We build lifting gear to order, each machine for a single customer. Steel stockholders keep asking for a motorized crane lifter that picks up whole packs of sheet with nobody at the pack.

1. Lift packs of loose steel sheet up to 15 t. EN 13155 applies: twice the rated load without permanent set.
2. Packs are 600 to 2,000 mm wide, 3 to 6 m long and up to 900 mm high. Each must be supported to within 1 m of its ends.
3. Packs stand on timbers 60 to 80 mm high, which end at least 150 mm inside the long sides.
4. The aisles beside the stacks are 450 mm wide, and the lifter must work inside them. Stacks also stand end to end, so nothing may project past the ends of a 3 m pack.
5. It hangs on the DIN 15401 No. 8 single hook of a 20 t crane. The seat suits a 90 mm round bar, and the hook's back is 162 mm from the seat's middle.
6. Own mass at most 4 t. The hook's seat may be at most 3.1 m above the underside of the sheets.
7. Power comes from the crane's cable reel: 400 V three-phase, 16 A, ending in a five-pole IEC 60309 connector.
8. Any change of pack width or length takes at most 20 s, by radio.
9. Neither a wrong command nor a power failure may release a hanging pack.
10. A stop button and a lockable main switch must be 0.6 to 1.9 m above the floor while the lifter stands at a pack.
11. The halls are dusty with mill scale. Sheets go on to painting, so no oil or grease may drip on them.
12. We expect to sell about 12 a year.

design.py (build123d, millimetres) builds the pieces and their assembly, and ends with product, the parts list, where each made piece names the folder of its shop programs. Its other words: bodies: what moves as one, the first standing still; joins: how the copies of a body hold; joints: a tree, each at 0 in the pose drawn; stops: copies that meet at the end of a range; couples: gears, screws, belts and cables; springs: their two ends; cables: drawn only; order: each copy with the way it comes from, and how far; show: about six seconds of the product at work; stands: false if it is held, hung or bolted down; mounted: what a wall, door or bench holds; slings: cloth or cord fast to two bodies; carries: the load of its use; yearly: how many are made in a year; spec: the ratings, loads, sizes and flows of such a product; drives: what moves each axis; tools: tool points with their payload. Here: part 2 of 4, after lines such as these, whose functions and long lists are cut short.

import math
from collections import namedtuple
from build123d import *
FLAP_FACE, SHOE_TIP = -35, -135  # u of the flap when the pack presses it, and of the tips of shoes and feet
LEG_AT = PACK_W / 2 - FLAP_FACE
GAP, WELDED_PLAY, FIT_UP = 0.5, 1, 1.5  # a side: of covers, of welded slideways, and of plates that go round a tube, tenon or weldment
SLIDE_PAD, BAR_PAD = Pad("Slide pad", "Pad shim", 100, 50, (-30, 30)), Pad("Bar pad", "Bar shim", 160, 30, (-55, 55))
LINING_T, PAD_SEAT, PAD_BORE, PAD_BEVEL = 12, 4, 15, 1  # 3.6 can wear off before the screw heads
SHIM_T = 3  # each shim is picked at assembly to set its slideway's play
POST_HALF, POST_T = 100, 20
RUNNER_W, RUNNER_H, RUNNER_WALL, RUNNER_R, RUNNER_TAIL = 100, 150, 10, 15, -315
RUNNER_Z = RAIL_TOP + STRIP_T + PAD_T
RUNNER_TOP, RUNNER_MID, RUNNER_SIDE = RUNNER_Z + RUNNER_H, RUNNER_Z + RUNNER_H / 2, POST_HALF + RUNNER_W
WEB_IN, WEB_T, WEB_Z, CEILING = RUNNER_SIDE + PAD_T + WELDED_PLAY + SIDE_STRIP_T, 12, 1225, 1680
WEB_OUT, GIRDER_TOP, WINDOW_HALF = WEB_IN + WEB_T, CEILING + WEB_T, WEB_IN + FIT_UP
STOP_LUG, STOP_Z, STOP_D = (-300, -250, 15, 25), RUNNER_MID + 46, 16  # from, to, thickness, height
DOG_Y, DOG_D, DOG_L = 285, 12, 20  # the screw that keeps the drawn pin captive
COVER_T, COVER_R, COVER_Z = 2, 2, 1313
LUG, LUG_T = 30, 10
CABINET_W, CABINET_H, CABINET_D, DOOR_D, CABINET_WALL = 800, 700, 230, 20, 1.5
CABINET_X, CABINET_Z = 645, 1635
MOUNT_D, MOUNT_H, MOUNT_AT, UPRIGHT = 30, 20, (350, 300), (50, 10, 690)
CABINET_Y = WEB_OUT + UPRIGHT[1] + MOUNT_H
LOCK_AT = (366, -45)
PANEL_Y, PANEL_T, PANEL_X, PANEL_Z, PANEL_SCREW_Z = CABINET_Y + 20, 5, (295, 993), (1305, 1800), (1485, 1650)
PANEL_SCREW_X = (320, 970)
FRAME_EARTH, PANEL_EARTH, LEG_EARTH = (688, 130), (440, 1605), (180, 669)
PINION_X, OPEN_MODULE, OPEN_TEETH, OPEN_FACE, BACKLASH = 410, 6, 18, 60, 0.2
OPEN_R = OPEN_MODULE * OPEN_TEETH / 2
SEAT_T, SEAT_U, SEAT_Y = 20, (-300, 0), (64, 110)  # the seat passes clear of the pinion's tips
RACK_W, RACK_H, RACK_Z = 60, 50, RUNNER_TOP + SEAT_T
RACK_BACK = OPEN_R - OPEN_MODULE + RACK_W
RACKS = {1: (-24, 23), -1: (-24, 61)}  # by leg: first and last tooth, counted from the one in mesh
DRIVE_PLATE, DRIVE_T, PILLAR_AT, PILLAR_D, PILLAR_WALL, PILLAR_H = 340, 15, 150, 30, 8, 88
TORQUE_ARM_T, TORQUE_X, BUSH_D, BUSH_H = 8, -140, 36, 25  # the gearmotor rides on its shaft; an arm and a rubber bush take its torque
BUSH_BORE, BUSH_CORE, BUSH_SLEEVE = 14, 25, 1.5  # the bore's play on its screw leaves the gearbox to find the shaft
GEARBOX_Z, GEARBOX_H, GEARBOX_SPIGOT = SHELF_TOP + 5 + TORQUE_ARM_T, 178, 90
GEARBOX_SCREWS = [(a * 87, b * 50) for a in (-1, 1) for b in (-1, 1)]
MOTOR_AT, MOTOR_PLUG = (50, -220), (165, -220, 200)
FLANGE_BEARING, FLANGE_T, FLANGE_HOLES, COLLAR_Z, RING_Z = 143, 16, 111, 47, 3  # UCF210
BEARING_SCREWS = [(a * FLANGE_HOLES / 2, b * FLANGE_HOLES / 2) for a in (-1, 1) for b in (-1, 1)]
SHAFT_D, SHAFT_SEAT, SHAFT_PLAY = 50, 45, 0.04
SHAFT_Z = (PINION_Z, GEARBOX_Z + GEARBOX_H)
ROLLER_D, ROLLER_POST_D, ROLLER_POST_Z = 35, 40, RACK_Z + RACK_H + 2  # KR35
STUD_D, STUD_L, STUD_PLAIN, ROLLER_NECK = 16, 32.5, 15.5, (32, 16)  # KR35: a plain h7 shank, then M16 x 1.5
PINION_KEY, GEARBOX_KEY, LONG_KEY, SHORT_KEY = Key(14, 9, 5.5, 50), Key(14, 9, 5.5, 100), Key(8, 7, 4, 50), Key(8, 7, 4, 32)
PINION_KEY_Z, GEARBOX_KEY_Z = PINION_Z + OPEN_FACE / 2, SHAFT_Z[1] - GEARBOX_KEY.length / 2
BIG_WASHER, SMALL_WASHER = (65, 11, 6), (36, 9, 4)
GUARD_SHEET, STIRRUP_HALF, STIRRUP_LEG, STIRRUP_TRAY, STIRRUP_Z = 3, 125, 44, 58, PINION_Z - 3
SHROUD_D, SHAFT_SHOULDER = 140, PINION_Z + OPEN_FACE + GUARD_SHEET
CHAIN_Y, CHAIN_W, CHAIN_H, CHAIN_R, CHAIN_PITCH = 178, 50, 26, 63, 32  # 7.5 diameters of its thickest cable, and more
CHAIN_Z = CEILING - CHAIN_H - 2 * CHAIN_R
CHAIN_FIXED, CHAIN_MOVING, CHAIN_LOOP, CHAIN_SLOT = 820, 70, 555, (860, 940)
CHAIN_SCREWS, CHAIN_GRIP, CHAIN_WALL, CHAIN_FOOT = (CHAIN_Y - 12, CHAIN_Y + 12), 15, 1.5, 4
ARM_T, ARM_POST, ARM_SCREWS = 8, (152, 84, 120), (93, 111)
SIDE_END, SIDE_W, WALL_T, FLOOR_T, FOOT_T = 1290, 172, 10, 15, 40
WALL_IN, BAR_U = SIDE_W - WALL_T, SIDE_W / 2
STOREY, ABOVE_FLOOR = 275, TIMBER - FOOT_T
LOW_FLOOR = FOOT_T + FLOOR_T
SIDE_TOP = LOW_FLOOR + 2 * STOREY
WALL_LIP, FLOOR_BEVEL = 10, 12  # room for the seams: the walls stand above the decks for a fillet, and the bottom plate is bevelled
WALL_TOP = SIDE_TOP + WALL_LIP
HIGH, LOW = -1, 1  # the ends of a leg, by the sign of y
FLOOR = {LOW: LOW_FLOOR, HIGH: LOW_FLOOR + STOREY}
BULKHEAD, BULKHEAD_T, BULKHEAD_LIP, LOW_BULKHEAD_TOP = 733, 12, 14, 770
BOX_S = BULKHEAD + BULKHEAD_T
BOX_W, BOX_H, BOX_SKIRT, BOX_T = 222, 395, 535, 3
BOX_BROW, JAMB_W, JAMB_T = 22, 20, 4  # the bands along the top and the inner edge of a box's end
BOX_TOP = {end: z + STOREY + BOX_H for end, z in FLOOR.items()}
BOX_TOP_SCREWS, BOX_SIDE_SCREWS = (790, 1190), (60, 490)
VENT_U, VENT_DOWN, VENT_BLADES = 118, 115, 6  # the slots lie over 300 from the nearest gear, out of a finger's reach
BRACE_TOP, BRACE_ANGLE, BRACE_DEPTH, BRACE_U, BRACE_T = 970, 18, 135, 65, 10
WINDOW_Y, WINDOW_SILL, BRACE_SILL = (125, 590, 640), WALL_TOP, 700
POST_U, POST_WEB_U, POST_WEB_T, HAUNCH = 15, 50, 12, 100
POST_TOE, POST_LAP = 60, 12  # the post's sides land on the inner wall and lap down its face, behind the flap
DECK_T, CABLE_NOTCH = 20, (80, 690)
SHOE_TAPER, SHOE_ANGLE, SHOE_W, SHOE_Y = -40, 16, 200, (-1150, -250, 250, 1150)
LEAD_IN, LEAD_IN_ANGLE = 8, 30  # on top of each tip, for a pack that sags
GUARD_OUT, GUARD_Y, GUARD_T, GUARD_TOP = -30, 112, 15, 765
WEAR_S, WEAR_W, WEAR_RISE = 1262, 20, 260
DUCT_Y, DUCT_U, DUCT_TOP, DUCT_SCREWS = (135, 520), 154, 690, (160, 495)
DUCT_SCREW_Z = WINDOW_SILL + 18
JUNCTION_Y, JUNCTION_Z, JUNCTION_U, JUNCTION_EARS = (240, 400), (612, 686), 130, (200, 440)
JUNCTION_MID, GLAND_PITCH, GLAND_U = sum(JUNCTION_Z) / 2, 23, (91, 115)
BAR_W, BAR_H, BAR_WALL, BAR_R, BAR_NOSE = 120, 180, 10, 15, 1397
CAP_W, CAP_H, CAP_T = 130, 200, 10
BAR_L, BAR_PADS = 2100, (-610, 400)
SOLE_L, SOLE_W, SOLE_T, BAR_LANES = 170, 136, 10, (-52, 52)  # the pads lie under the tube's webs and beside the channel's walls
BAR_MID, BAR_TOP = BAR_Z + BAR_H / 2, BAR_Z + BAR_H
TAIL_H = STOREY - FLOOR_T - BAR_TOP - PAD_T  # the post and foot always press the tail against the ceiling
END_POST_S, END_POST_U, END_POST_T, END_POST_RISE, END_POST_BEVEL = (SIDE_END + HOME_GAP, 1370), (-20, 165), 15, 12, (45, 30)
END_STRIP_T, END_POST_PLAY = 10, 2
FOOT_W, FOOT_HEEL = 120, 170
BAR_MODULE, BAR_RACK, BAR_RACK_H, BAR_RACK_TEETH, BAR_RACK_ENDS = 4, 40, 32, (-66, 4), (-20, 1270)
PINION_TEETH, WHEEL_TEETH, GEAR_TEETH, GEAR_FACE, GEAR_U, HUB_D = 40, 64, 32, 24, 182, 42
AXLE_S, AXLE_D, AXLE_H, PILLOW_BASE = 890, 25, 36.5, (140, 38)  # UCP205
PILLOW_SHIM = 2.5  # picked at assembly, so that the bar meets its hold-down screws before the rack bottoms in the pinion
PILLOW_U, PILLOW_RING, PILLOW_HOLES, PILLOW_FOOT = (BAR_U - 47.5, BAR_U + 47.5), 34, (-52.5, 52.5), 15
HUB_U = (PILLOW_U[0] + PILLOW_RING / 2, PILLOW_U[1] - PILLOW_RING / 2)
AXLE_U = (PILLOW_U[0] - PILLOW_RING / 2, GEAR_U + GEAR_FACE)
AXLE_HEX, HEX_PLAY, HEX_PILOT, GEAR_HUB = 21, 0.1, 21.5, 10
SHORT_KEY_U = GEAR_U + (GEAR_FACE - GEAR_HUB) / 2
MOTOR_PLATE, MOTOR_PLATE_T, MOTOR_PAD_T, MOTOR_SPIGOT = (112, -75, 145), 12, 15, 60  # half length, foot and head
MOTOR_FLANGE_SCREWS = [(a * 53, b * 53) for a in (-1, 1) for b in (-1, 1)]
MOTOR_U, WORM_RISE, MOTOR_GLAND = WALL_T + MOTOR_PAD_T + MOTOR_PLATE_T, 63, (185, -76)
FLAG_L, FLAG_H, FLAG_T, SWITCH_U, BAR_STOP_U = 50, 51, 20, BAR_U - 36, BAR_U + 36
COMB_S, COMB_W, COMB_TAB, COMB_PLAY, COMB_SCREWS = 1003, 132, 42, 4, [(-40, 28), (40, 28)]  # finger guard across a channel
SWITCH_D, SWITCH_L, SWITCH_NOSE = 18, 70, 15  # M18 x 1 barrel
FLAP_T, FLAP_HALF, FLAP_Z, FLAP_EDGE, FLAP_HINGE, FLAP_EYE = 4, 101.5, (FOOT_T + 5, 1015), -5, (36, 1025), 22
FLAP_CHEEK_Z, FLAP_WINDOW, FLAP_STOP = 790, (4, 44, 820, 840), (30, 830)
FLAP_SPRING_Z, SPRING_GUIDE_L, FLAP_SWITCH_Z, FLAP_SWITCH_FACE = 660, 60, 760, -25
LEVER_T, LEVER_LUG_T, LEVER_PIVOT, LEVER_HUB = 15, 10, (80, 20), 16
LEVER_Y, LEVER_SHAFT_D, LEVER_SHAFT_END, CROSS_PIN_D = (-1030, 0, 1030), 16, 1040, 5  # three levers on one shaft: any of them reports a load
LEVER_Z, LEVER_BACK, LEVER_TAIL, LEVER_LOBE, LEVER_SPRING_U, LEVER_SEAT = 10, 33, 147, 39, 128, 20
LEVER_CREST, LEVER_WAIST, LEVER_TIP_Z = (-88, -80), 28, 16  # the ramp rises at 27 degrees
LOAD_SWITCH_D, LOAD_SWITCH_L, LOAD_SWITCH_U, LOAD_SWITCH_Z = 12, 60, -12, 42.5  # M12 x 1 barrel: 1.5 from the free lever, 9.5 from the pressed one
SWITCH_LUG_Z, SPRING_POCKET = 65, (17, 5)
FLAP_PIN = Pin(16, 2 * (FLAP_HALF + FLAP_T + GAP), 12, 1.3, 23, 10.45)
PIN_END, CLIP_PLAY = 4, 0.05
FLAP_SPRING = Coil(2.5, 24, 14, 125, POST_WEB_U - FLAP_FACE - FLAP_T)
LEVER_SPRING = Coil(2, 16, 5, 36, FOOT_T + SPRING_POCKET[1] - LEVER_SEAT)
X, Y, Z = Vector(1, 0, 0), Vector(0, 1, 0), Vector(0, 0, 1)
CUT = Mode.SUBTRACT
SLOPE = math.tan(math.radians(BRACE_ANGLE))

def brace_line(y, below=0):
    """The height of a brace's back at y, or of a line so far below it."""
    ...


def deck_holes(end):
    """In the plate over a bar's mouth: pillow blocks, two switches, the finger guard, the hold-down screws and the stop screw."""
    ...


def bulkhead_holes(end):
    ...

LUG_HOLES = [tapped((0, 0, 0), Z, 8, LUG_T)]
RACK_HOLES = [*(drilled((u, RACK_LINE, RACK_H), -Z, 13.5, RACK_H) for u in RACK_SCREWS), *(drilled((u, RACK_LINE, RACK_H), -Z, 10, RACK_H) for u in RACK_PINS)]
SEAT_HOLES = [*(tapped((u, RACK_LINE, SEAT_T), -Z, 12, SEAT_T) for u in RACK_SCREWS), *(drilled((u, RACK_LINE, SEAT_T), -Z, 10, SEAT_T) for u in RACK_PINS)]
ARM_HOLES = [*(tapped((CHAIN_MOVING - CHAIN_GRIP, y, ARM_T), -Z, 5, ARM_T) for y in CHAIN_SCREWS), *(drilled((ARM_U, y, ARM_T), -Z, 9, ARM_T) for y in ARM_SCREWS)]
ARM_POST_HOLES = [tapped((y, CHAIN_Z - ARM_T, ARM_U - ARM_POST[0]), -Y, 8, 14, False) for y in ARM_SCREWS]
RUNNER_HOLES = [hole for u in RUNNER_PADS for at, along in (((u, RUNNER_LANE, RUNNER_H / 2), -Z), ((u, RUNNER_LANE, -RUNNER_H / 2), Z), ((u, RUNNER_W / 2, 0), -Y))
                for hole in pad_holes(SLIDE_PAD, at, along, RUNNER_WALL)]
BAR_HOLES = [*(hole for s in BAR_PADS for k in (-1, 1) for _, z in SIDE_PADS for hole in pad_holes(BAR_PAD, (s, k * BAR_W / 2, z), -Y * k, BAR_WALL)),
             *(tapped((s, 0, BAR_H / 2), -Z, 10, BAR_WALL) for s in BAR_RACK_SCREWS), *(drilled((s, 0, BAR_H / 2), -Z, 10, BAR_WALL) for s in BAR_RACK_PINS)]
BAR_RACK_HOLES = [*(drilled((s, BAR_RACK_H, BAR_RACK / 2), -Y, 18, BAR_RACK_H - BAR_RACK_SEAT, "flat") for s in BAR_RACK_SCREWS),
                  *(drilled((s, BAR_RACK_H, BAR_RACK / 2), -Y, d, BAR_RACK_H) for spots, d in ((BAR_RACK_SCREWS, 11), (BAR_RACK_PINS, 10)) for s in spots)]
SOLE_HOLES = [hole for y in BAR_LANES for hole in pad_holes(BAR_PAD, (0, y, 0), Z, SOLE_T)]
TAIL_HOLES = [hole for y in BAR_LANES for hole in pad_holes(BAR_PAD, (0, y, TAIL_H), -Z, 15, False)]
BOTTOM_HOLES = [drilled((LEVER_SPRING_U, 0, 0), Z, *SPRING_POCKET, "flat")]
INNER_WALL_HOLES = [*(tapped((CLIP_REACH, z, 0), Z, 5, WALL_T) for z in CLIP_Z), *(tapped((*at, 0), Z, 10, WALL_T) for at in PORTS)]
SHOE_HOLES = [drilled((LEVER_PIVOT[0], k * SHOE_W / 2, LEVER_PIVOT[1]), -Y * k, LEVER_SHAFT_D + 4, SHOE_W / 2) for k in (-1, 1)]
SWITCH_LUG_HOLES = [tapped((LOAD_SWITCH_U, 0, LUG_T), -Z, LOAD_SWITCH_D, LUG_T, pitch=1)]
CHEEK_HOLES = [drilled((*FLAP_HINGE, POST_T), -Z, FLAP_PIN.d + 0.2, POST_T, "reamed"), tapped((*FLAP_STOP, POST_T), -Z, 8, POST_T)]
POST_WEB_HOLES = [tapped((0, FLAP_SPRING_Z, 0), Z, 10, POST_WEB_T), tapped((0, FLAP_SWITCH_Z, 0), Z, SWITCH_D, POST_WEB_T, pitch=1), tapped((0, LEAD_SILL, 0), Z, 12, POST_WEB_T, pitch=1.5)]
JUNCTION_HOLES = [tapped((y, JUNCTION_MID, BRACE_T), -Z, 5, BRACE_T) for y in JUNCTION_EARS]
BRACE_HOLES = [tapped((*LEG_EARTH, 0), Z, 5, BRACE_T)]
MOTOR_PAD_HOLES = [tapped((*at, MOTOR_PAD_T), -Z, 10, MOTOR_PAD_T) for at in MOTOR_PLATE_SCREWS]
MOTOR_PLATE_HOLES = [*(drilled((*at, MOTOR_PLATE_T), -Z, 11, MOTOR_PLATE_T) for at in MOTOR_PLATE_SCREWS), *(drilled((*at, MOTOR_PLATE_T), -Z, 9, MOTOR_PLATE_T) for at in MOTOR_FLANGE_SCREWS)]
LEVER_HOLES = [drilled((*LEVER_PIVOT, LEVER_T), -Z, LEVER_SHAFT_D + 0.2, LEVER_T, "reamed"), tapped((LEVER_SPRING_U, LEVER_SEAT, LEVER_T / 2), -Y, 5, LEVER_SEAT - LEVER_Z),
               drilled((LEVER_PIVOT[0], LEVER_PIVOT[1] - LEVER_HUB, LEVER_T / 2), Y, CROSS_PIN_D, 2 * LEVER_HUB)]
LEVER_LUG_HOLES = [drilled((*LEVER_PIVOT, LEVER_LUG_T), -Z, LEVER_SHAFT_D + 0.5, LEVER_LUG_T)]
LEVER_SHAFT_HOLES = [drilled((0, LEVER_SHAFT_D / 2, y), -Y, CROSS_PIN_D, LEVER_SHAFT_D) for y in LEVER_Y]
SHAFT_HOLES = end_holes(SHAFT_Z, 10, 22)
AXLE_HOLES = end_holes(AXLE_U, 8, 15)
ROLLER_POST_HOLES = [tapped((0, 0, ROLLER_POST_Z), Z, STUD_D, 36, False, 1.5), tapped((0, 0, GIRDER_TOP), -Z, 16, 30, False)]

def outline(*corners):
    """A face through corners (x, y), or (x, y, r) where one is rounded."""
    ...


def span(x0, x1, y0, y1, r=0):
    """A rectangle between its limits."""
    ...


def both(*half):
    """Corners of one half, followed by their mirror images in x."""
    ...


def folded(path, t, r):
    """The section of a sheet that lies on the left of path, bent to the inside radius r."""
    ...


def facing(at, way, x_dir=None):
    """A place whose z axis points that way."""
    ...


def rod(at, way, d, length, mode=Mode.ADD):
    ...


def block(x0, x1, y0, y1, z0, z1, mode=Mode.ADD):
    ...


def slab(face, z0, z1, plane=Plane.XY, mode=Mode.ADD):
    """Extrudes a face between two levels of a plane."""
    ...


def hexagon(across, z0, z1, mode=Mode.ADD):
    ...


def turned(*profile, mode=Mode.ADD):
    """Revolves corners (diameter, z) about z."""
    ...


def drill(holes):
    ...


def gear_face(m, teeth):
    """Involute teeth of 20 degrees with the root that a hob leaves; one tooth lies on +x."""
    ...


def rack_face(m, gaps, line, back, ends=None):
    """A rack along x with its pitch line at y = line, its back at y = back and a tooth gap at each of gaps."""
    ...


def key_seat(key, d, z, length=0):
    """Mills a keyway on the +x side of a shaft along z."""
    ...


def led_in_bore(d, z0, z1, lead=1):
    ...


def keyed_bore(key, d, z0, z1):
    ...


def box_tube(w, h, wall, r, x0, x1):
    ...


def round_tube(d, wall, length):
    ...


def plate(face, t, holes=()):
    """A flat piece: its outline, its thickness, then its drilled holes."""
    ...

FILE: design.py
def make_pillar():
    return round_tube(PILLAR_D, PILLAR_WALL, PILLAR_H)


def make_roller_post():
    """Bored 16 H7 for the stud's plain shank and tapped beyond it; its neck clears the rack's back."""
    low, d, (neck, height) = ROLLER_POST_Z, ROLLER_POST_D, ROLLER_NECK
    with BuildPart() as part:
        turned((0, low), (neck - 2, low), (neck, low + 1), (neck, low + height), (d, low + height), (d, GIRDER_TOP - 1), (d - 2, GIRDER_TOP), (0, GIRDER_TOP))
        drill(ROLLER_POST_HOLES)
        turned((0, low), (STUD_D + 1, low), (STUD_D, low + 0.5), (0, low + 0.5), mode=CUT)
    return part.part


def make_pinion_shaft():
    (low, high), shoulder, d, seat = SHAFT_Z, SHAFT_SHOULDER, SHAFT_D - SHAFT_PLAY, SHAFT_SEAT - SHAFT_PLAY
    with BuildPart() as part:
        turned((0, low), (seat - 2, low), (seat, low + 1), (seat, shoulder), (d, shoulder), (d, high - 1), (d - 2, high), (0, high))
        drill(SHAFT_HOLES)
        key_seat(PINION_KEY, SHAFT_SEAT, PINION_KEY_Z)
        key_seat(GEARBOX_KEY, SHAFT_D, GEARBOX_KEY_Z, 20)
    return part.part


def make_opening_pinion():
    """Hardened like its racks; their teeth run dry, on a bonded film of molybdenum disulphide."""
    with BuildPart() as part:
        slab(gear_face(OPEN_MODULE, OPEN_TEETH), 0, OPEN_FACE)
        keyed_bore(PINION_KEY, SHAFT_SEAT, 0, OPEN_FACE)
    return part.part


def rack_gaps(side):
    """u of each tooth gap in the opening rack of that leg."""
    return [side * PINION_X - LEG_AT + (k + 0.5) * math.pi * OPEN_MODULE for k in range(*RACKS[side])]


def make_short_rack():
    return plate(rack_face(OPEN_MODULE, rack_gaps(1), OPEN_R, RACK_BACK), RACK_H, RACK_HOLES)


def make_long_rack():
    return plate(rack_face(OPEN_MODULE, rack_gaps(-1), OPEN_R, RACK_BACK), RACK_H, RACK_HOLES)


def make_large_washer():
    d, bore, t = BIG_WASHER
    return round_tube(d, (d - bore) / 2, t)


def make_small_washer():
    d, bore, t = SMALL_WASHER
    return round_tube(d, (d - bore) / 2, t)


def make_pinion_guard():
    """A stirrup between the racks; z = 0 on its tray, which closes the mesh from below."""
    top, tray = CEILING - STIRRUP_Z, STIRRUP_HALF - 5 * GUARD_SHEET
    with BuildPart() as part:
        slab(folded([(STIRRUP_HALF, top), (STIRRUP_HALF, 0), (-STIRRUP_HALF, 0), (-STIRRUP_HALF, top)], GUARD_SHEET, GUARD_SHEET), -STIRRUP_LEG, STIRRUP_LEG, Plane.XZ)
        slab(span(-tray, tray, -STIRRUP_TRAY, STIRRUP_TRAY, 8), -GUARD_SHEET, 0)
        rod((0, 0, 0), -Z, BIG_WASHER[0] + 6, GUARD_SHEET, CUT)
    return part.part


def make_pinion_shroud():
    """A plain disc that turns with the pinion and closes the mesh from above."""
    return round_tube(SHROUD_D, (SHROUD_D - SHAFT_SEAT - GAP) / 2, GUARD_SHEET)


def shim(length, width, t, screws, d):
    with BuildPart() as part:
        with BuildSketch():
            Rectangle(length, width)
            with Locations(*((x, 0) for x in screws)):
                Circle(d / 2, mode=CUT)
        extrude(amount=t)
    return part.part


def make_pad_shim():
    return shim(SLIDE_PAD.length, SLIDE_PAD.width, SHIM_T, SLIDE_PAD.screws, 9)


# ================================================================ leg
def make_inner_wall():
    """It rises at both ends to carry the extension drives."""
    low, high = BOX_TOP[LOW] - BOX_T, BOX_TOP[HIGH] - BOX_T
    return plate(outline((-SIDE_END, FOOT_T), (SIDE_END, FOOT_T), (SIDE_END, low), (BOX_S, low), (BOX_S, WALL_TOP), (-BOX_S, WALL_TOP), (-BOX_S, high), (-SIDE_END, high)),
                 WALL_T, INNER_WALL_HOLES)


def make_outer_wall():
    """Side beam, both braces and the back of the post in one plate."""
    near, knee, far = WINDOW_Y
    with BuildPart() as part:
        with BuildSketch():
            add(outline(*both((BULKHEAD, FOOT_T), (BULKHEAD, brace_line(BULKHEAD)), (POST_HALF, BRACE_TOP, 15), (POST_HALF, RUNNER_TOP))))
            for end in (LOW, HIGH):
                add(span(0, end * SIDE_END, FOOT_T, FLOOR[end] + STOREY))
                add(span(0, end * (SIDE_END - 5), FOOT_T, FLOOR[end] + STOREY + WALL_LIP))
            for k in (-1, 1):
                add(outline((k * near, WINDOW_SILL, 8), (k * far, WINDOW_SILL, 10), (k * knee, brace_line(knee, BRACE_DEPTH), 60), (k * near, brace_line(near, BRACE_DEPTH), 15)), mode=CUT)
        extrude(amount=WALL_T)
    return part.part


def make_bottom_plate():
    """Welded from below in two bevels, and ground flush under the shoes."""
    with BuildPart() as part:
        with BuildSketch():
            add(span(WALL_T, WALL_IN, -SIDE_END, SIDE_END))
        extrude(amount=FLOOR_T)
        chamfer(part.edges().filter_by(Axis.Y).group_by(Axis.Z)[0], FLOOR_BEVEL)
        drill(BOTTOM_HOLES)
    return part.part


def deck_plate(end, tail):
    """The ceiling of one bar's channel, with a window for its pinion and a slot for the finger guard."""
    with BuildPart() as part:
        with BuildSketch():
            add(span(WALL_T, WALL_IN, -end * tail, end * SIDE_END))
            with Locations((BAR_U, end * AXLE_S)):
                RectangleRounded(BAR_RACK + 8, BAR_MODULE * (PINION_TEETH + 4), 6, mode=CUT)
            with Locations((BAR_U, end * COMB_S)):
                RectangleRounded(COMB_W + 3, FLOOR_T, 2, mode=CUT)
        extrude(amount=FLOOR_T)
        drill(deck_holes(end))
    return part.part


def make_middle_plate():
    return deck_plate(LOW, SIDE_END)


def make_top_plate():
    return deck_plate(HIGH, BULKHEAD)


OVER_LIP = ((0, WALL_TOP), (WALL_T, WALL_TOP), (WALL_T + WALL_LIP, SIDE_TOP))  # the edge of a plate that crosses the inner wall and its fillet


def make_post_cheek():
    """The post's side, which turns inward at the top to form the carriage."""
    top = RUNNER_TOP - DECK_T
    lap = [(POST_U, SIDE_TOP + 2 * POST_TOE), (-POST_LAP, SIDE_TOP + POST_TOE), (-POST_LAP, SIDE_TOP - POST_TOE), (0, SIDE_TOP - POST_TOE)]
    return plate(outline(*OVER_LIP, (CABLE_NOTCH[0], SIDE_TOP), (*CABLE_NOTCH, 20), (WALL_IN, CABLE_NOTCH[1]), (WALL_IN, top), (RUNNER_TAIL, top), (RUNNER_TAIL, RUNNER_Z - 10),
                         (POST_U - HAUNCH, RUNNER_Z - 10, 60), (POST_U, RUNNER_Z - 10 - HAUNCH, 60), *lap), POST_T, CHEEK_HOLES)


def make_post_web():
    half = POST_HALF - POST_T
    return plate(span(-half, half, SIDE_TOP, RUNNER_TOP - DECK_T), POST_WEB_T, POST_WEB_HOLES)


FLANGE_DROP = BRACE_T / math.cos(math.radians(BRACE_ANGLE))
FLANGE_L = round((BULKHEAD - POST_HALF - BRACE_T) / math.cos(math.radians(BRACE_ANGLE)))


def brace_plate(holes):
    near = WINDOW_Y[0]
    tip = POST_HALF + (BRACE_TOP - BRACE_DEPTH - BRACE_SILL) / SLOPE
    with BuildPart() as part:
        with BuildSketch():
            add(outline((POST_HALF, SIDE_TOP), (BULKHEAD, SIDE_TOP), (BULKHEAD, brace_line(BULKHEAD, FLANGE_DROP)), (POST_HALF, BRACE_TOP - FLANGE_DROP)))
            add(outline((near, BRACE_SILL, 8), (tip, BRACE_SILL, 5), (near, brace_line(near, BRACE_DEPTH), 8)), mode=CUT)
        extrude(amount=BRACE_T)
        drill(holes)
    return part.part


def make_brace_plate():
    return brace_plate(BRACE_HOLES)


def make_junction_brace():
    return brace_plate(JUNCTION_HOLES)


def make_brace_flange():
    return plate(span(0, FLANGE_L, (BRACE_U - WALL_IN) / 2, (WALL_IN - BRACE_U) / 2), BRACE_T)


def bulkhead(end, top):
    """A saddle over the side beam, on which a brace lands."""
    skirt, side, deck = BOX_TOP[end] - BOX_SKIRT, SIDE_W + BULKHEAD_LIP, FLOOR[end] + STOREY
    with BuildPart() as part:
        with BuildSketch():
            add(outline((-BULKHEAD_LIP, FOOT_T), (side, FOOT_T), (side, skirt - (BOX_W - side)), (BOX_W, skirt), (BOX_W, top, 6), (-BULKHEAD_LIP, top, 6)))
            add(span(-FIT_UP, SIDE_W + FIT_UP, FOOT_T, deck), mode=CUT)
            add(span(-FIT_UP, WALL_T + FIT_UP, FOOT_T, WALL_TOP + FIT_UP), mode=CUT)
            add(span(WALL_IN - FIT_UP, SIDE_W + FIT_UP, FOOT_T, deck + WALL_LIP + FIT_UP), mode=CUT)
        extrude(amount=BULKHEAD_T)
        drill(bulkhead_holes(end))
    return part.part


def make_high_bulkhead():
    return bulkhead(HIGH, BOX_TOP[HIGH])


def make_low_bulkhead():
    return bulkhead(LOW, LOW_BULKHEAD_TOP)


def foot_blank(heel, width):
    return plate(span(SHOE_TIP, heel, -width / 2, width / 2, 8), FOOT_T)


def tapered_foot(heel, width):
    rise, drop = (SHOE_TAPER - SHOE_TIP) * math.tan(math.radians(SHOE_ANGLE)), LEAD_IN * math.tan(math.radians(LEAD_IN_ANGLE))
    with BuildPart() as part:
        add(foot_blank(heel, width))
        slab(outline((SHOE_TIP, 0), (SHOE_TAPER, 0), (SHOE_TIP, rise)), -width, width, Plane.XZ, CUT)
        slab(outline((SHOE_TIP, FOOT_T), (SHOE_TIP + LEAD_IN, FOOT_T), (SHOE_TIP, FOOT_T - drop)), -width, width, Plane.XZ, CUT)
    return part.part


def make_shoe():
    """The lever shaft passes freely through it."""
    with BuildPart() as part:
        add(tapered_foot(SIDE_W, SHOE_W))
        drill(SHOE_HOLES)
    return part.part


def make_guard_rib():
    return plate(outline((GUARD_OUT, FOOT_T, 6), (0, FOOT_T), *OVER_LIP, (BRACE_U, SIDE_TOP), (BRACE_U, GUARD_TOP), (GUARD_OUT, GUARD_TOP, 12)), GUARD_T)


def make_box_jamb():
    return plate(span(WALL_T, WALL_T + JAMB_W, 0, BOX_H - BOX_BROW - 1), JAMB_T)


def make_wear_strip():
    return plate(span(GUARD_OUT, 0, FOOT_T, LOW_FLOOR + WEAR_RISE), WEAR_W)


def make_runner():
    with BuildPart() as part:
        box_tube(RUNNER_W, RUNNER_H, RUNNER_WALL, RUNNER_R, RUNNER_TAIL, SIDE_W)
        drill(RUNNER_HOLES)
    return part.part


def make_carriage_deck():
    """The notch leads the cables down into the post."""
    with BuildPart() as part:
        with BuildSketch():
            add(span(RUNNER_TAIL, WALL_IN, -POST_HALF, POST_HALF))
            add(span(105, WALL_IN + 20, 48, POST_HALF - POST_T, 8), mode=CUT)
        extrude(amount=DECK_T)
    return part.part


def make_rack_seat():
    return plate(span(*SEAT_U, *SEAT_Y), SEAT_T, SEAT_HOLES)


def make_stop_lug():
    u0, u1, t, h = STOP_LUG
    return plate(span(u0, u1, STOP_Z - h / 2, STOP_Z + h / 2), t)


def make_chain_post():
    return plate(span(*ARM_POST[1:], RUNNER_TOP, CHAIN_Z - ARM_T), SIDE_W - ARM_POST[0], ARM_POST_HOLES)


def make_chain_arm():
    (u, y, _), near, far, tip = ARM_POST, CHAIN_Y - CHAIN_W / 2, CHAIN_Y + CHAIN_W / 2, CHAIN_MOVING - 2 * CHAIN_GRIP
    return plate(outline((u, y), (SIDE_W, y), (SIDE_W, far, 10), (tip, far, 4), (tip, near, 4), (u, near, 8)), ARM_T, ARM_HOLES)


def make_cable_duct():
    with BuildPart() as part:
        slab(folded([(BRACE_U + BRACE_T + GAP, DUCT_TOP - COVER_T), (DUCT_U, DUCT_TOP - COVER_T), (DUCT_U, WINDOW_SILL + 1)], COVER_T, COVER_R), 0, DUCT_Y[1] - DUCT_Y[0])
        for y in DUCT_SCREWS:
            rod((DUCT_U, DUCT_SCREW_Z, y - DUCT_Y[0]), X, 9, COVER_T, CUT)
    return part.part


def make_duct_lug():
    return plate(span(-LUG / 2, LUG / 2, SIDE_TOP - DUCT_SCREW_Z, LUG / 2), LUG_T, LUG_HOLES)


# ================================================================ extension bars
def make_extension_bar():
    """Both webs are tapped for both side pads, so that it serves either end of a leg."""
    with BuildPart() as part:
        box_tube(BAR_W, BAR_H, BAR_WALL, BAR_R, BAR_NOSE - BAR_L, BAR_NOSE)
        drill(BAR_HOLES)
    return part.part


BAR_GAPS = [AXLE_S + k * math.pi * BAR_MODULE for k in range(*BAR_RACK_TEETH)]


def make_bar_rack():
    """Screwed on through its plain ends."""
    with BuildPart() as part:
        with BuildSketch():
            add(rack_face(BAR_MODULE, BAR_GAPS, BAR_RACK_H - BAR_MODULE, 0, BAR_RACK_ENDS))
        extrude(amount=BAR_RACK)
        drill(BAR_RACK_HOLES)
    return part.part


def make_sole_plate():
    """Welded in the grooves of the tube's lower corners, it leads the pads' load into both webs."""
    return plate(span(-SOLE_L / 2, SOLE_L / 2, -SOLE_W / 2, SOLE_W / 2), SOLE_T, SOLE_HOLES)


def make_tail_block():
    return plate(span(-SOLE_L / 2, SOLE_L / 2, -SOLE_W / 2, SOLE_W / 2), TAIL_H, TAIL_HOLES)


def make_bar_shim():
    return shim(BAR_PAD.length, BAR_PAD.width, SHIM_T, BAR_PAD.screws, 9)


def make_switch_flag():
    return plate(span(-FLAG_L / 2, FLAG_L / 2, 0, FLAG_H), FLAG_T)


def make_bar_cap():
    return plate(span(-CAP_W / 2, CAP_W / 2, -CAP_H / 2, CAP_H / 2, BAR_R), CAP_T)


def post_plate(end):
    """Two of these rest on the bar, which passes through them with room for a tube 1% over size, and the foot hangs from them."""
    (inner, outer), top = END_POST_U, FLOOR[end] + BAR_TOP + END_POST_RISE
    with BuildPart() as part:
        with BuildSketch():
            add(outline((inner, FOOT_T), (outer, FOOT_T), (outer, top, 12), (inner + END_POST_BEVEL[0], top, 12), (inner, top - END_POST_BEVEL[1], 12)))
            with Locations((BAR_U, FLOOR[end] + BAR_MID - END_POST_PLAY / 2)):
                RectangleRounded(BAR_W + 2 * FIT_UP, BAR_H + END_POST_PLAY, BAR_R, mode=CUT)
        extrude(amount=END_POST_T)
    return part.part


def post_strip(end):
    return plate(span(END_POST_S[0] + END_POST_T, END_POST_S[1], FOOT_T, FLOOR[end] + BAR_TOP + END_POST_RISE - END_POST_BEVEL[1] - 5), END_STRIP_T)


def make_tall_post_plate():
    return post_plate(HIGH)


def make_short_post_plate():
    return post_plate(LOW)


def make_tall_post_strip():
    return post_strip(HIGH)


def make_short_post_strip():
    return post_strip(LOW)


def make_foot():
    return tapered_foot(FOOT_HEEL, FOOT_W)


# ================================================================ extension drives
def make_motor_pad():
    """A frame on the inner wall; the gearbox's screw heads lie in its window."""
    half, low, high = MOTOR_PLATE
    with BuildPart() as part:
        with BuildSketch():
            add(span(-half - 6, half + 6, low, high, 15))
            add(span(-75, 75, low - 20, 85, 15), mode=CUT)
        extrude(amount=MOTOR_PAD_T)
        drill(MOTOR_PAD_HOLES)
    return part.part


def make_motor_plate():
    half, low, high = MOTOR_PLATE
    with BuildPart() as part:
        with BuildSketch():
            add(span(-half, half, low, high, 15))
            Circle((MOTOR_SPIGOT + GAP) / 2, mode=CUT)
        extrude(amount=MOTOR_PLATE_T)
        drill(MOTOR_PLATE_HOLES)
    return part.part


def make_pillow_shim():
    return shim(*PILLOW_BASE, PILLOW_SHIM, PILLOW_HOLES, 11.5)


def make_drive_gear():
    with BuildPart() as part:
        slab(gear_face(BAR_MODULE, GEAR_TEETH), 0, GEAR_FACE)
        rod((0, 0, 0), -Z, HUB_D, GEAR_HUB)
        keyed_bore(SHORT_KEY, AXLE_D, -GEAR_HUB, GEAR_FACE)
    return part.part


def make_drive_wheel():
    with BuildPart() as part:
        slab(gear_face(BAR_MODULE, WHEEL_TEETH), 0, GEAR_FACE)
        led_in_bore(HEX_PILOT, 0, GEAR_FACE)
        hexagon(AXLE_HEX, 0, GEAR_FACE, CUT)
    return part.part


def make_rack_pinion():
    with BuildPart() as part:
        slab(gear_face(BAR_MODULE, PINION_TEETH), BAR_U - BAR_RACK / 2, BAR_U + BAR_RACK / 2)
        rod((0, 0, HUB_U[0]), Z, HUB_D, HUB_U[1] - HUB_U[0])
        keyed_bore(LONG_KEY, AXLE_D, *HUB_U)
    return part.part


def make_pinion_axle():
    """Keyed to the pinion; its hexagon carries the wheel."""
    d = AXLE_D - SHAFT_PLAY
    with BuildPart() as part:
        turned((0, AXLE_U[0]), (d - 2, AXLE_U[0]), (d, AXLE_U[0] + 1), (d, GEAR_U), (0, GEAR_U))
        key_seat(LONG_KEY, AXLE_D, BAR_U)
        hexagon(AXLE_HEX - HEX_PLAY, GEAR_U, AXLE_U[1])
        turned((AXLE_D - 2, AXLE_U[1]), (AXLE_D, AXLE_U[1]), (AXLE_D, AXLE_U[1] - 1), mode=CUT)
        drill(AXLE_HOLES)
    return part.part


SPACER = (35, 4.5, GEAR_U - PILLOW_U[1] - PILLOW_RING / 2)


def make_wheel_spacer():
    return round_tube(*SPACER)

def make_channel_guard():
    """Hangs through the deck and closes the channel round the rack; z = 0 on the deck."""
    drop = STOREY - BAR_TOP - COMB_PLAY
    with BuildPart() as part:
        slab(folded([(0, -drop), (0, 0), (COMB_TAB, 0)], GUARD_SHEET, GUARD_SHEET), -COMB_W / 2, COMB_W / 2, Plane.YZ)
        block(-BAR_RACK / 2 - COMB_PLAY, BAR_RACK / 2 + COMB_PLAY, -GUARD_SHEET, 0, -drop, BAR_RACK_H - drop, CUT)
        for at in COMB_SCREWS:
            rod(at, Z, 5.5, GUARD_SHEET, CUT)
    return part.part


def vent_blade():
    """One curved slot of the pinwheel vent, with u to the right."""
    with BuildSketch() as blade:
        with BuildLine():
            ThreePointArc((10, 18), (15, 44), (4, 71))
            ThreePointArc((4, 71), (-12, 70), (-27, 65))
            ThreePointArc((-27, 65), (-4, 46), (3, 19))
            Line((3, 19), (10, 18))
        make_face()
    return blade.face()


def make_low_box_cover():
    """Drawn with s along x, the height below its top along y, and u along z. Its lower lip closes under the wheel."""
    inner, bend, jamb, end_face = BOX_W - BOX_T, 2 * BOX_T, WALL_T + JAMB_W + 1, Plane(origin=(0, 0, 0), x_dir=Z, z_dir=-X)
    with BuildPart() as part:
        slab(folded([(0, -BOX_T), (inner, -BOX_T), (inner, BOX_T - BOX_SKIRT), (SIDE_W + 2, BOX_T - BOX_SKIRT)], BOX_T, BOX_T), bend - SIDE_END, -BOX_S - 1, end_face)
        slab(folded([(SIDE_END - 2 * bend, -BOX_T), (SIDE_END - BOX_T, -BOX_T), (SIDE_END - BOX_T, -BOX_BROW)], BOX_T, BOX_T), WALL_T + 1, BOX_W - bend - 1)
        slab(folded([(SIDE_END - 2 * bend, inner), (SIDE_END - BOX_T, inner), (SIDE_END - BOX_T, inner - bend)], BOX_T, BOX_T), BOX_BROW + 1, BOX_SKIRT - bend, Plane.XZ)
        slab(outline((jamb, -BOX_BROW - 1), (BOX_W - bend, -BOX_BROW - 1), (BOX_W - bend, -BOX_SKIRT), (inner - bend, -BOX_SKIRT), (SIDE_W + 1, 25 - BOX_SKIRT, 6),
                     (SIDE_W + 1, 1 - BOX_H), (jamb, 1 - BOX_H)), -SIDE_END, BOX_T - SIDE_END, end_face)
        for k in range(VENT_BLADES):
            slab(Pos(VENT_U, -VENT_DOWN) * Rot(0, 0, 360 * k / VENT_BLADES) * vent_blade(), -SIDE_END, BOX_T - SIDE_END, end_face, CUT)
        for s in BOX_TOP_SCREWS:
            rod((s, 0, WALL_T + LUG / 2), -Y, 10, BOX_T, CUT)
        for down in BOX_SIDE_SCREWS:
            rod((BOX_S + LUG / 2, -down, inner), Z, 10, BOX_T, CUT)
    return part.part


def make_high_box_cover():
    with BuildPart() as part:
        add(make_low_box_cover())
        mirror(about=Plane.YZ, mode=Mode.REPLACE)
    return part.part


# ================================================================ closing flap and load lever
def make_closing_flap():
    """A channel along z, about the leg's own origin. A screw head in each cheek's window ends its swing."""
    (low, high), (u, z), back, flat = FLAP_Z, FLAP_HINGE, FLAP_FACE + FLAP_T, FLAP_FACE + 2 * FLAP_T
    cheek = outline((flat, high), (flat, FLAP_CHEEK_Z), (u + FLAP_EYE, FLAP_CHEEK_Z, 25), (u + FLAP_EYE, z + FLAP_EYE, FLAP_EYE), (u - FLAP_EYE, z + FLAP_EYE, FLAP_EYE), (FLAP_EDGE, high))
    with BuildPart() as part:
        slab(folded([(FLAP_EDGE, -FLAP_HALF), (back, -FLAP_HALF), (back, FLAP_HALF), (FLAP_EDGE, FLAP_HALF)], FLAP_T, FLAP_T), low, high)
        for y in (FLAP_HALF, -FLAP_HALF - FLAP_T):
            slab(cheek, y, y + FLAP_T, Plane.XZ)
        rod((u, -POST_HALF - 20, z), Y, FLAP_PIN.d + 0.3, 2 * POST_HALF + 40, CUT)
        slab(span(*FLAP_WINDOW, 3), -POST_HALF - 20, POST_HALF + 20, Plane.XZ, CUT)
    return part.part


def make_flap_pin():
    pin = FLAP_PIN
    near, far, end = pin.grip / 2, pin.grip / 2 + pin.clip + CLIP_PLAY, pin.grip / 2 + pin.clip + PIN_END
    half = [(pin.d, near), (pin.groove, near), (pin.groove, far), (pin.d, far), (pin.d, end - 1), (pin.d - 2, end), (0, end)]
    with BuildPart() as part:
        turned(*half, *((d, -z) for d, z in half[::-1]))
    return part.part


def make_lever_shaft():
    with BuildPart() as part:
        rod((0, 0, -LEVER_SHAFT_END), Z, LEVER_SHAFT_D, 2 * LEVER_SHAFT_END)
        drill(LEVER_SHAFT_HOLES)
    return part.part


def make_load_lever():
    """As the pack holds it down, with its crest level with the shoes. Only when it is free does its back come up to the switch."""
    (u, z), (front, rear), lobe, seat = LEVER_PIVOT, LEVER_CREST, LEVER_TAIL - 7, LEVER_SPRING_U - 11
    belly = [(SHOE_TIP, LEVER_Z, 2), (u - 25, LEVER_Z), (u - 15, z - LEVER_HUB), (u + 15, z - LEVER_HUB), (u + 25, LEVER_Z), (LEVER_TAIL, LEVER_Z, 3)]
    tail = [(LEVER_TAIL, LEVER_LOBE), (lobe, LEVER_LOBE), (lobe, LEVER_SEAT), (seat, LEVER_SEAT), (seat, LEVER_WAIST), (u + 15, z + LEVER_HUB), (u - 15, z + LEVER_HUB)]
    nose = [(u - 25, LEVER_BACK), (2 * LOAD_SWITCH_U, LEVER_BACK), (FLAP_FACE, LEVER_WAIST), (rear + 8, LEVER_WAIST, 3), (rear, FOOT_T, 5), (front, FOOT_T, 10), (SHOE_TIP, LEVER_TIP_Z, 2)]
    return plate(outline(*belly, *tail, *nose), LEVER_T, LEVER_HOLES)


def make_lever_lug():
    u, low = LEVER_PIVOT[0], LEVER_PIVOT[1] - LEVER_HUB
    return plate(outline((u - 25, FOOT_T), (u - 18, low, 10), (u + 18, low, 10), (u + 25, FOOT_T)), LEVER_LUG_T, LEVER_LUG_HOLES)


def make_switch_lug():
    return plate(span(2 * LOAD_SWITCH_U, 0, -LUG / 2, LUG / 2), LUG_T, SWITCH_LUG_HOLES)


def make_flap_spring():
    return round_tube(FLAP_SPRING.outer, FLAP_SPRING.wire, FLAP_SPRING.fitted)


def make_lever_spring():
    return round_tube(LEVER_SPRING.outer, LEVER_SPRING.wire, LEVER_SPRING.fitted)


# ================================================================ bought parts
def make_cap_screw(d, length):
    head, key = {4: (7, 3), 5: (8.5, 4), 8: (13, 6), 10: (16, 8), 12: (18, 10), 16: (24, 14)}[d]
    with BuildPart() as part:
        turned((0, -length), (d - 1, -length), (d, 0.5 - length), (d, 0), (head, 0), (head, 0.9 * d), (head - 0.2 * d, d), (0, d))
        hexagon(key, 0.45 * d, d, CUT)
    return part.part


def make_button_screw(d, length):
    head, height, key = {5: (9.5, 2.75, 3), 8: (14, 4.4, 5), 10: (17.5, 5.5, 6)}[d]
    with BuildPart() as part:
        turned((0, -length), (d - 1, -length), (d, 0.5 - length), (d, 0), (head, 0), (head, 0.15 * height), (0.75 * head, 0.72 * height), (0.45 * head, height), (0, height))
        hexagon(key, 0.4 * height, height, CUT)
    return part.part


def make_hex_bolt(d, length):
    across, height = {10: (16, 6.4), 14: (21, 8.8), 16: (24, 10), 20: (30, 12.5)}[d]
    with BuildPart() as part:
        turned((0, -length), (d - 1, -length), (d, 0.5 - length), (d, 0), (0, 0))
        hexagon(across, 0, height)
    return part.part


def make_set_screw():
    with BuildPart() as part:
        turned((0, -8), (5.5, -8), (8, -6.75), (8, 0), (0, 0))
        hexagon(4, -3, 0, CUT)
    return part.part


def make_dog_screw():
    """ISO 4028; z = 0 at its dog."""
    with BuildPart() as part:
        turned((0, 0), (8.5, 0), (8.5, 6), (DOG_D, 7), (DOG_D, DOG_L), (0, DOG_L))
        hexagon(6, DOG_L - 5, DOG_L, CUT)
    return part.part


def make_nut(d):
    across, height = {10: (16, 8.4), 20: (30, 18)}[d]
    with BuildPart() as part:
        hexagon(across, 0, height)
        rod((0, 0, 0), Z, d, height, CUT)
    return part.part


def make_wear_plate(pad):
    with BuildPart() as part:
        Box(pad.length, pad.width, LINING_T, align=(Align.CENTER, Align.CENTER, Align.MIN))
        chamfer(part.edges().group_by(Axis.Z)[-1], PAD_BEVEL)
        with Locations(*((x, 0, LINING_T) for x in pad.screws)):
            CounterBoreHole(4.5, PAD_BORE / 2, LINING_T - PAD_SEAT)
    return part.part


def make_torque_bush():
    """Rubber bonded between a steel core, which is screwed down, and a steel sleeve, which lies in the torque arm's eye."""
    rubber = BUSH_D - 2 * BUSH_SLEEVE
    with BuildPart() as part:
        turned((BUSH_BORE, 0), (BUSH_CORE, 0), (BUSH_CORE, 2), (rubber, 2), (rubber, 1), (BUSH_D - 2, 1), (BUSH_D, 2), (BUSH_D, BUSH_H - 2), (BUSH_D - 2, BUSH_H - 1),
               (rubber, BUSH_H - 1), (rubber, BUSH_H - 2), (BUSH_CORE, BUSH_H - 2), (BUSH_CORE, BUSH_H), (BUSH_BORE, BUSH_H))
    return part.part


def make_spring_guide():
    """An ISO 7379 shoulder screw with an M10 end; z = 0 at the shoulder."""
    with BuildPart() as part:
        turned((0, -16), (10, -16), (10, 0), (12, 0), (12, SPRING_GUIDE_L), (18, SPRING_GUIDE_L), (18, SPRING_GUIDE_L + 9), (0, SPRING_GUIDE_L + 9))
        hexagon(6, SPRING_GUIDE_L + 4, SPRING_GUIDE_L + 9, CUT)
    return part.part


def make_spring_pin(d, length):
    with BuildPart() as part:
        turned((0.6 * d, 0), (0.85 * d, 0), (d, 0.2 * d), (d, length - 0.2 * d), (0.85 * d, length), (0.6 * d, length))
        block(0, d / 2, -0.25, 0.25, 0, length, CUT)
    return part.part


def make_clip(pin):
    with BuildPart() as part:
        with BuildSketch():
            Circle(pin.clip_d / 2)
            Circle(pin.groove / 2, mode=CUT)
            add(span(0, pin.clip_d, -pin.mouth / 2, pin.mouth / 2), mode=CUT)
        extrude(amount=pin.clip)
    return part.part


def make_key(key):
    with BuildPart() as part:
        slab(span(-key.w / 2, key.w / 2, -key.length / 2, key.length / 2, key.w / 2), 0, key.h, Plane.YZ)
    return part.part


def make_keeper_knob():
    with BuildPart() as part:
        turned((0, -18), (10, -18), (10, 0), (50, 0), (56, 8, 10), (56, 36, 14), (0, 36))
    return part.part


def make_flange_housing():
    with BuildPart() as part:
        slab(span(*[k * FLANGE_BEARING / 2 for k in (-1, 1, -1, 1)], 16), 0, FLANGE_T)
        turned((0, 0), (118, 0), (118, 30), (106, 40), (0, 40))
        turned((0, 0), (72, 0), (72, 10.95), (90.1, 10.95), (90.1, 33.05), (72, 33.05), (72, 40), (0, 40), mode=CUT)
        for at in BEARING_SCREWS:
            rod(at, Z, 16, FLANGE_T, CUT)
    return part.part


def make_flange_insert():
    with BuildPart() as part:
        turned((SHAFT_D, RING_Z), (62, RING_Z), (62, 11), (90, 11), (90, 33), (62, 33), (62, 55), (SHAFT_D, 55))
        rod((0, 0, COLLAR_Z), Y, 8, 40, CUT)
    return part.part


def make_pillow_housing():
    """About its shaft, which lies along z; its foot is toward -y."""
    length, width = PILLOW_BASE
    with BuildPart() as part:
        block(-length / 2, length / 2, -AXLE_H, PILLOW_FOOT - AXLE_H, -width / 2, width / 2)
        slab(outline((-42, PILLOW_FOOT - AXLE_H), (42, PILLOW_FOOT - AXLE_H), (34, 0), (-34, 0)), -13, 13)
        rod((0, 0, -13), Z, 69, 26)
        turned((0, -19), (40, -19), (40, -8.05), (52.1, -8.05), (52.1, 8.05), (40, 8.05), (40, 19), (0, 19), mode=CUT)
        for s in PILLOW_HOLES:
            rod((s, -AXLE_H, 0), Y, 11.5, PILLOW_FOOT, CUT)
    return part.part


def make_pillow_insert():
    half = PILLOW_RING / 2
    with BuildPart() as part:
        turned((AXLE_D, -half), (34, -half), (34, -8), (52, -8), (52, 8), (34, 8), (34, half), (AXLE_D, half))
    return part.part


def make_roller_stud():
    with BuildPart() as part:
        turned((0, -22), (26, -22), (26, -20), (20, -20), (20, -2), (26, -2), (26, 0), (STUD_D - 0.02, 0), (STUD_D - 0.02, STUD_PLAIN), (STUD_D, STUD_PLAIN), (STUD_D, STUD_L), (0, STUD_L))
        hexagon(6, -22, -16, CUT)
    return part.part


def make_back_up_roller():
    with BuildPart() as part:
        turned((20.06, -19.95), (ROLLER_D - 2, -19.95), (ROLLER_D, -19), (ROLLER_D, -3), (ROLLER_D - 2, -2.05), (20.06, -2.05))
    return part.part


def finned_motor(d, flange, body, cowl):
    """An IEC brake motor standing on its flange: finned frame, and the fan cowl over the brake."""
    with BuildPart() as part:
        turned((0, 0), (flange, 0), (flange, 12), (d - 20, 12), (d - 20, body), (d, body), (d, body + cowl, 14), (0, body + cowl))
        with BuildSketch(Plane.XY.offset(24)):
            with PolarLocations(d / 2 - 7, 20):
                Rectangle(14, 4)
        extrude(amount=body - 24)
        for ring in (0.25, 0.45, 0.65):
            turned((ring * d, body + cowl - 3), (ring * d + 14, body + cowl - 3), (ring * d + 14, body + cowl), (ring * d, body + cowl), mode=CUT)
    return part.part


def make_opening_gearmotor():
    (mx, my), (px, _, pz) = MOTOR_AT, MOTOR_PLUG
    with BuildPart() as part:
        turned((0, -5), (GEARBOX_SPIGOT, -5), (GEARBOX_SPIGOT, 0), (230, 0), (230, 20), (170, 20), (170, 30), (210, 30), (210, 135, 12), (130, 135), (130, 150), (0, 150))
        rod((88, -140, 82), Y, 92, 255)
        slab(span(-5, 135, -290, -140, 20), 35, 135)
        rod((mx, my, 135), Z, 120, 15)
        add(Pos(mx, my, 150) * finned_motor(176, 200, 180, 145))
        slab(span(mx + 70, px + 28, my - 50, my + 50, 8), pz + 20, pz + 120)
        rod(MOTOR_PLUG, Z, 24, 20)
        turned((0, -5), (70.1, -5), (70.1, 39.95), (100.1, 39.95), (100.1, 125.05), (70.1, 125.05), (70.1, 150), (0, 150), mode=CUT)
        for at in GEARBOX_SCREWS:
            rod(at, Z, 12, 20, CUT)
    return part.part


def make_opening_output():
    """The hollow shaft, with the torque limiter's spring pack and nut on top."""
    with BuildPart() as part:
        turned((0, 0), (70, 0), (70, 40), (100, 40), (100, 125), (70, 125), (70, 152), (105, 152), (105, 162), (0, 162))
        hexagon(80, 162, GEARBOX_H)
        keyed_bore(GEARBOX_KEY, SHAFT_D, 0, GEARBOX_H)
    return part.part


OUTPUT_SHOULDER, OUTPUT_END = GEAR_U - GEAR_HUB - MOTOR_U, AXLE_U[1] - MOTOR_U


def make_low_gearmotor():
    """z is the output axis, from the flange; the motor points along x."""
    mid, (gx, gy) = VENT_U - MOTOR_U, MOTOR_GLAND
    with BuildPart() as part:
        slab(span(-71, 71, -71, 71, 16), 0, 14)
        rod((0, 0, -5), Z, MOTOR_SPIGOT, 5)
        rod((0, 0, 14), Z, 100, 17)
        slab(span(-72, 72, -72, 72, 34), 31, 133)
        rod((-72, WORM_RISE, mid), X, 78, 167)
        add(facing((95, WORM_RISE, mid), X, Y) * finned_motor(138, 105, 160, 120))
        slab(span(gx - 45, gx + 45, gy + 20, WORM_RISE - 50, 6), mid - 45, mid + 45)
        rod((gx, gy, mid), Y, 22, 20)
        turned((0, 30), (35.1, 30), (35.1, 59.95), (60.1, 59.95), (60.1, 105.05), (35.1, 105.05), (35.1, 133), (0, 133), mode=CUT)
        for at in MOTOR_FLANGE_SCREWS:
            rod(at, Z, 8, 14, CUT)
    return part.part


def make_high_gearmotor():
    with BuildPart() as part:
        add(make_low_gearmotor())
        mirror(about=Plane.YZ, mode=Mode.REPLACE)
    return part.part


def make_gearmotor_output():
    d = AXLE_D - SHAFT_PLAY
    with BuildPart() as part:
        turned((0, 32), (35, 32), (35, 60), (60, 60), (60, 105), (35, 105), (35, OUTPUT_SHOULDER), (d, OUTPUT_SHOULDER), (d, OUTPUT_END - 1), (d - 2, OUTPUT_END), (0, OUTPUT_END))
        key_seat(SHORT_KEY, AXLE_D, SHORT_KEY_U - MOTOR_U)
        rod((0, 0, OUTPUT_END), -Z, 8, 16, CUT)
    return part.part


def barrel_switch(nose, tail, d=SWITCH_D, across=24):
    """An inductive switch with its lock nut, which bears on z = 0."""
    with BuildPart() as part:
        rod((0, 0, -nose), Z, d, nose + tail)
        hexagon(across, 0, 4)
    return part.part


FLAP_SWITCH_TAIL = 25


def make_travel_switch():
    return barrel_switch(SWITCH_NOSE, SWITCH_L - SWITCH_NOSE)


def make_closing_switch():
    return barrel_switch(FLAP_SWITCH_TAIL, POST_WEB_U - FLAP_SWITCH_FACE)


def make_load_switch():
    return barrel_switch(SWITCH_LUG_Z - LOAD_SWITCH_Z, LOAD_SWITCH_Z + LOAD_SWITCH_L - SWITCH_LUG_Z, LOAD_SWITCH_D, 17)


def make_energy_chain():
    """A flexing band, bent back on itself, with a row of hoops for the cables and a steel foot at each end."""
    moving, mid, near, far = LEG_AT + CHAIN_MOVING, CHAIN_Z + CHAIN_H / 2 + CHAIN_R, CHAIN_Y - CHAIN_W / 2, CHAIN_Y + CHAIN_W / 2
    outer, inner = CHAIN_R + CHAIN_H / 2, CHAIN_R + CHAIN_H / 2 - CHAIN_WALL
    band = outline((moving, mid - outer), (moving, mid - inner), (CHAIN_LOOP - inner, mid - inner, inner), (CHAIN_LOOP - inner, mid + inner, inner), (CHAIN_FIXED, mid + inner),
                   (CHAIN_FIXED, mid + outer), (CHAIN_LOOP - outer, mid + outer, outer), (CHAIN_LOOP - outer, mid - outer, outer))
    stations = [Pos(CHAIN_LOOP, 0, mid) * Rot(0, -angle, 0) for angle in range(30, 180, 30)]
    for end, angle in ((CHAIN_FIXED, 0), (moving, 180)):
        stations += [Pos(x, 0, mid) * Rot(0, angle, 0) for x in range(CHAIN_LOOP + 4, int(end) - 3 * CHAIN_GRIP, CHAIN_PITCH)]
    with BuildPart() as hoop:
        block(-8, 8, near + 1, far - 1, outer - CHAIN_H, outer - 1)
        block(-8, 8, near + 1 + CHAIN_WALL, far - 1 - CHAIN_WALL, outer - CHAIN_H + CHAIN_WALL, outer, CUT)
    with BuildPart() as part:
        slab(band, -far, -near, Plane.XZ)
        with Locations(*stations):
            add(hoop.part)
        for k, end in ((-1, moving), (1, CHAIN_FIXED)):
            block(end - 2 * CHAIN_GRIP, end, near, far, mid + k * outer, mid + k * (outer - CHAIN_FOOT))
        for y in CHAIN_SCREWS:
            rod((moving - CHAIN_GRIP, y, CHAIN_Z), Z, 5.5, CHAIN_FOOT, CUT)
            rod((CHAIN_FIXED - CHAIN_GRIP, y, CEILING), -Z, 4, CHAIN_FOOT, CUT)
    return part.part


Gland = namedtuple("Gland", "piece thread across bore")
LARGE, MIDDLE, SMALL = Gland("Large gland", 20, 24, 13), Gland("Middle gland", 16, 20, 8), Gland("Small gland", 12, 15, 6)
GLAND_PLATE, GLAND_H = 8, 28
Entry = namedtuple("Entry", "gland end u z")  # a gland in the junction box's end that faces that end of the leg
JUNCTION_ENTRIES = {name: Entry(gland, end, GLAND_U[column], JUNCTION_MID + row * GLAND_PITCH) for name, (gland, end, column, row) in {
    "sensor": (MIDDLE, HIGH, 1, 1), "closing": (SMALL, HIGH, 0, 1), "load": (SMALL, HIGH, 0, -1), (HIGH, "home"): (SMALL, HIGH, 1, 0), (HIGH, "out"): (SMALL, HIGH, 0, 0),
    (LOW, "home"): (SMALL, LOW, 1, 0), (LOW, "out"): (SMALL, LOW, 1, -1)}.items()}
JUNCTION_FACE = {HIGH: JUNCTION_Y[0], LOW: JUNCTION_Y[1]}


def make_junction_box():
    """About the leg's own origin: the box, its lid and two ears. Only the six switches' 24 V leads end in it."""
    seat = BRACE_U + BRACE_T
    with BuildPart() as part:
        slab(span(*JUNCTION_Y, *JUNCTION_Z, 4), seat, JUNCTION_U, Plane.YZ)
        slab(span(JUNCTION_EARS[0] - 8, JUNCTION_EARS[1] + 8, JUNCTION_MID - 8, JUNCTION_MID + 8, 4), seat, seat + 4, Plane.YZ)
        for y in JUNCTION_EARS:
            rod((seat, y, JUNCTION_MID), X, 5.5, 4, CUT)
        for gland, end, u, z in JUNCTION_ENTRIES.values():
            rod((u, JUNCTION_FACE[end], z), -Y * end, gland.thread, GLAND_PLATE, CUT)
    return part.part


# A leg's cables: gland, diameter, y in the chain, u in the post
LEG_CABLES = {"sensor": (MIDDLE, 8, CHAIN_Y - 15, GLAND_U[1]), "upper motor": (MIDDLE, 8, CHAIN_Y - 5, 127), "lower motor": (MIDDLE, 8, CHAIN_Y + 5, 139), "earth": (SMALL, 6, CHAIN_Y + 15, 151)}
# At the cabinet: gland, x, z, cable diameter; those that run to the left lie one over another
ENTRIES = {"supply": (LARGE, 360, 1890, 13), "tower": (SMALL, 540, 1844, 6), "motor": (LARGE, PINION_X + MOTOR_PLUG[0], 1860, 12), "receiver": (SMALL, 607, 1837, 6),
           "stop": (SMALL, 634, 1830, 6), "closed": (SMALL, 661, 1823, 5), "earth": (SMALL, FRAME_EARTH[0], 1860, 5), "open": (SMALL, 885, 1895, 5),
           **{f"left {name}": (gland, 505 - 35 * k, 1852 + 9 * k, d) for k, (name, (gland, d, *_)) in enumerate(LEG_CABLES.items())},
           **{f"right {name}": (gland, 745 + 35 * k, 1860, d) for k, (name, (gland, d, *_)) in enumerate(LEG_CABLES.items())}}
MOUNTS = [(a * MOUNT_AT[0], b * MOUNT_AT[1]) for a in (-1, 1) for b in (-1, 1)]
STUDS = [(x - CABINET_X, z - CABINET_Z) for x in PANEL_SCREW_X for z in PANEL_SCREW_Z]


def make_cabinet():
    """About the middle of its back, opening toward +y."""
    w, h, t = CABINET_W / 2, CABINET_H / 2, CABINET_WALL
    with BuildPart() as part:
        block(-w, w, 0, CABINET_D, -h, h)
        block(t - w, w - t, t, CABINET_D - t, t - h, h - t, CUT)
        block(16 - w, w - 16, t, CABINET_D, 16 - h, h - 16, CUT)
        block(-320, 260, 0, GLAND_PLATE, 180, 285)
        block(LOCK_AT[0] - 12, w, CABINET_D - 12, CABINET_D, LOCK_AT[1] - 15, LOCK_AT[1] + 15)
        rod((LOCK_AT[0], CABINET_D, LOCK_AT[1]), -Y, 10, 12, CUT)
        for x, z in STUDS:
            rod((x, 0, z), Y, 16, PANEL_Y - CABINET_Y)
            rod((x, PANEL_Y - CABINET_Y, z), -Y, 8, 14, CUT)
        for x, z in MOUNTS:
            rod((x, 0, z), Y, 9, t, CUT)
        for gland, x, z, _ in ENTRIES.values():
            rod((x - CABINET_X, 0, z - CABINET_Z), Y, gland.thread, GLAND_PLATE, CUT)
    return part.part
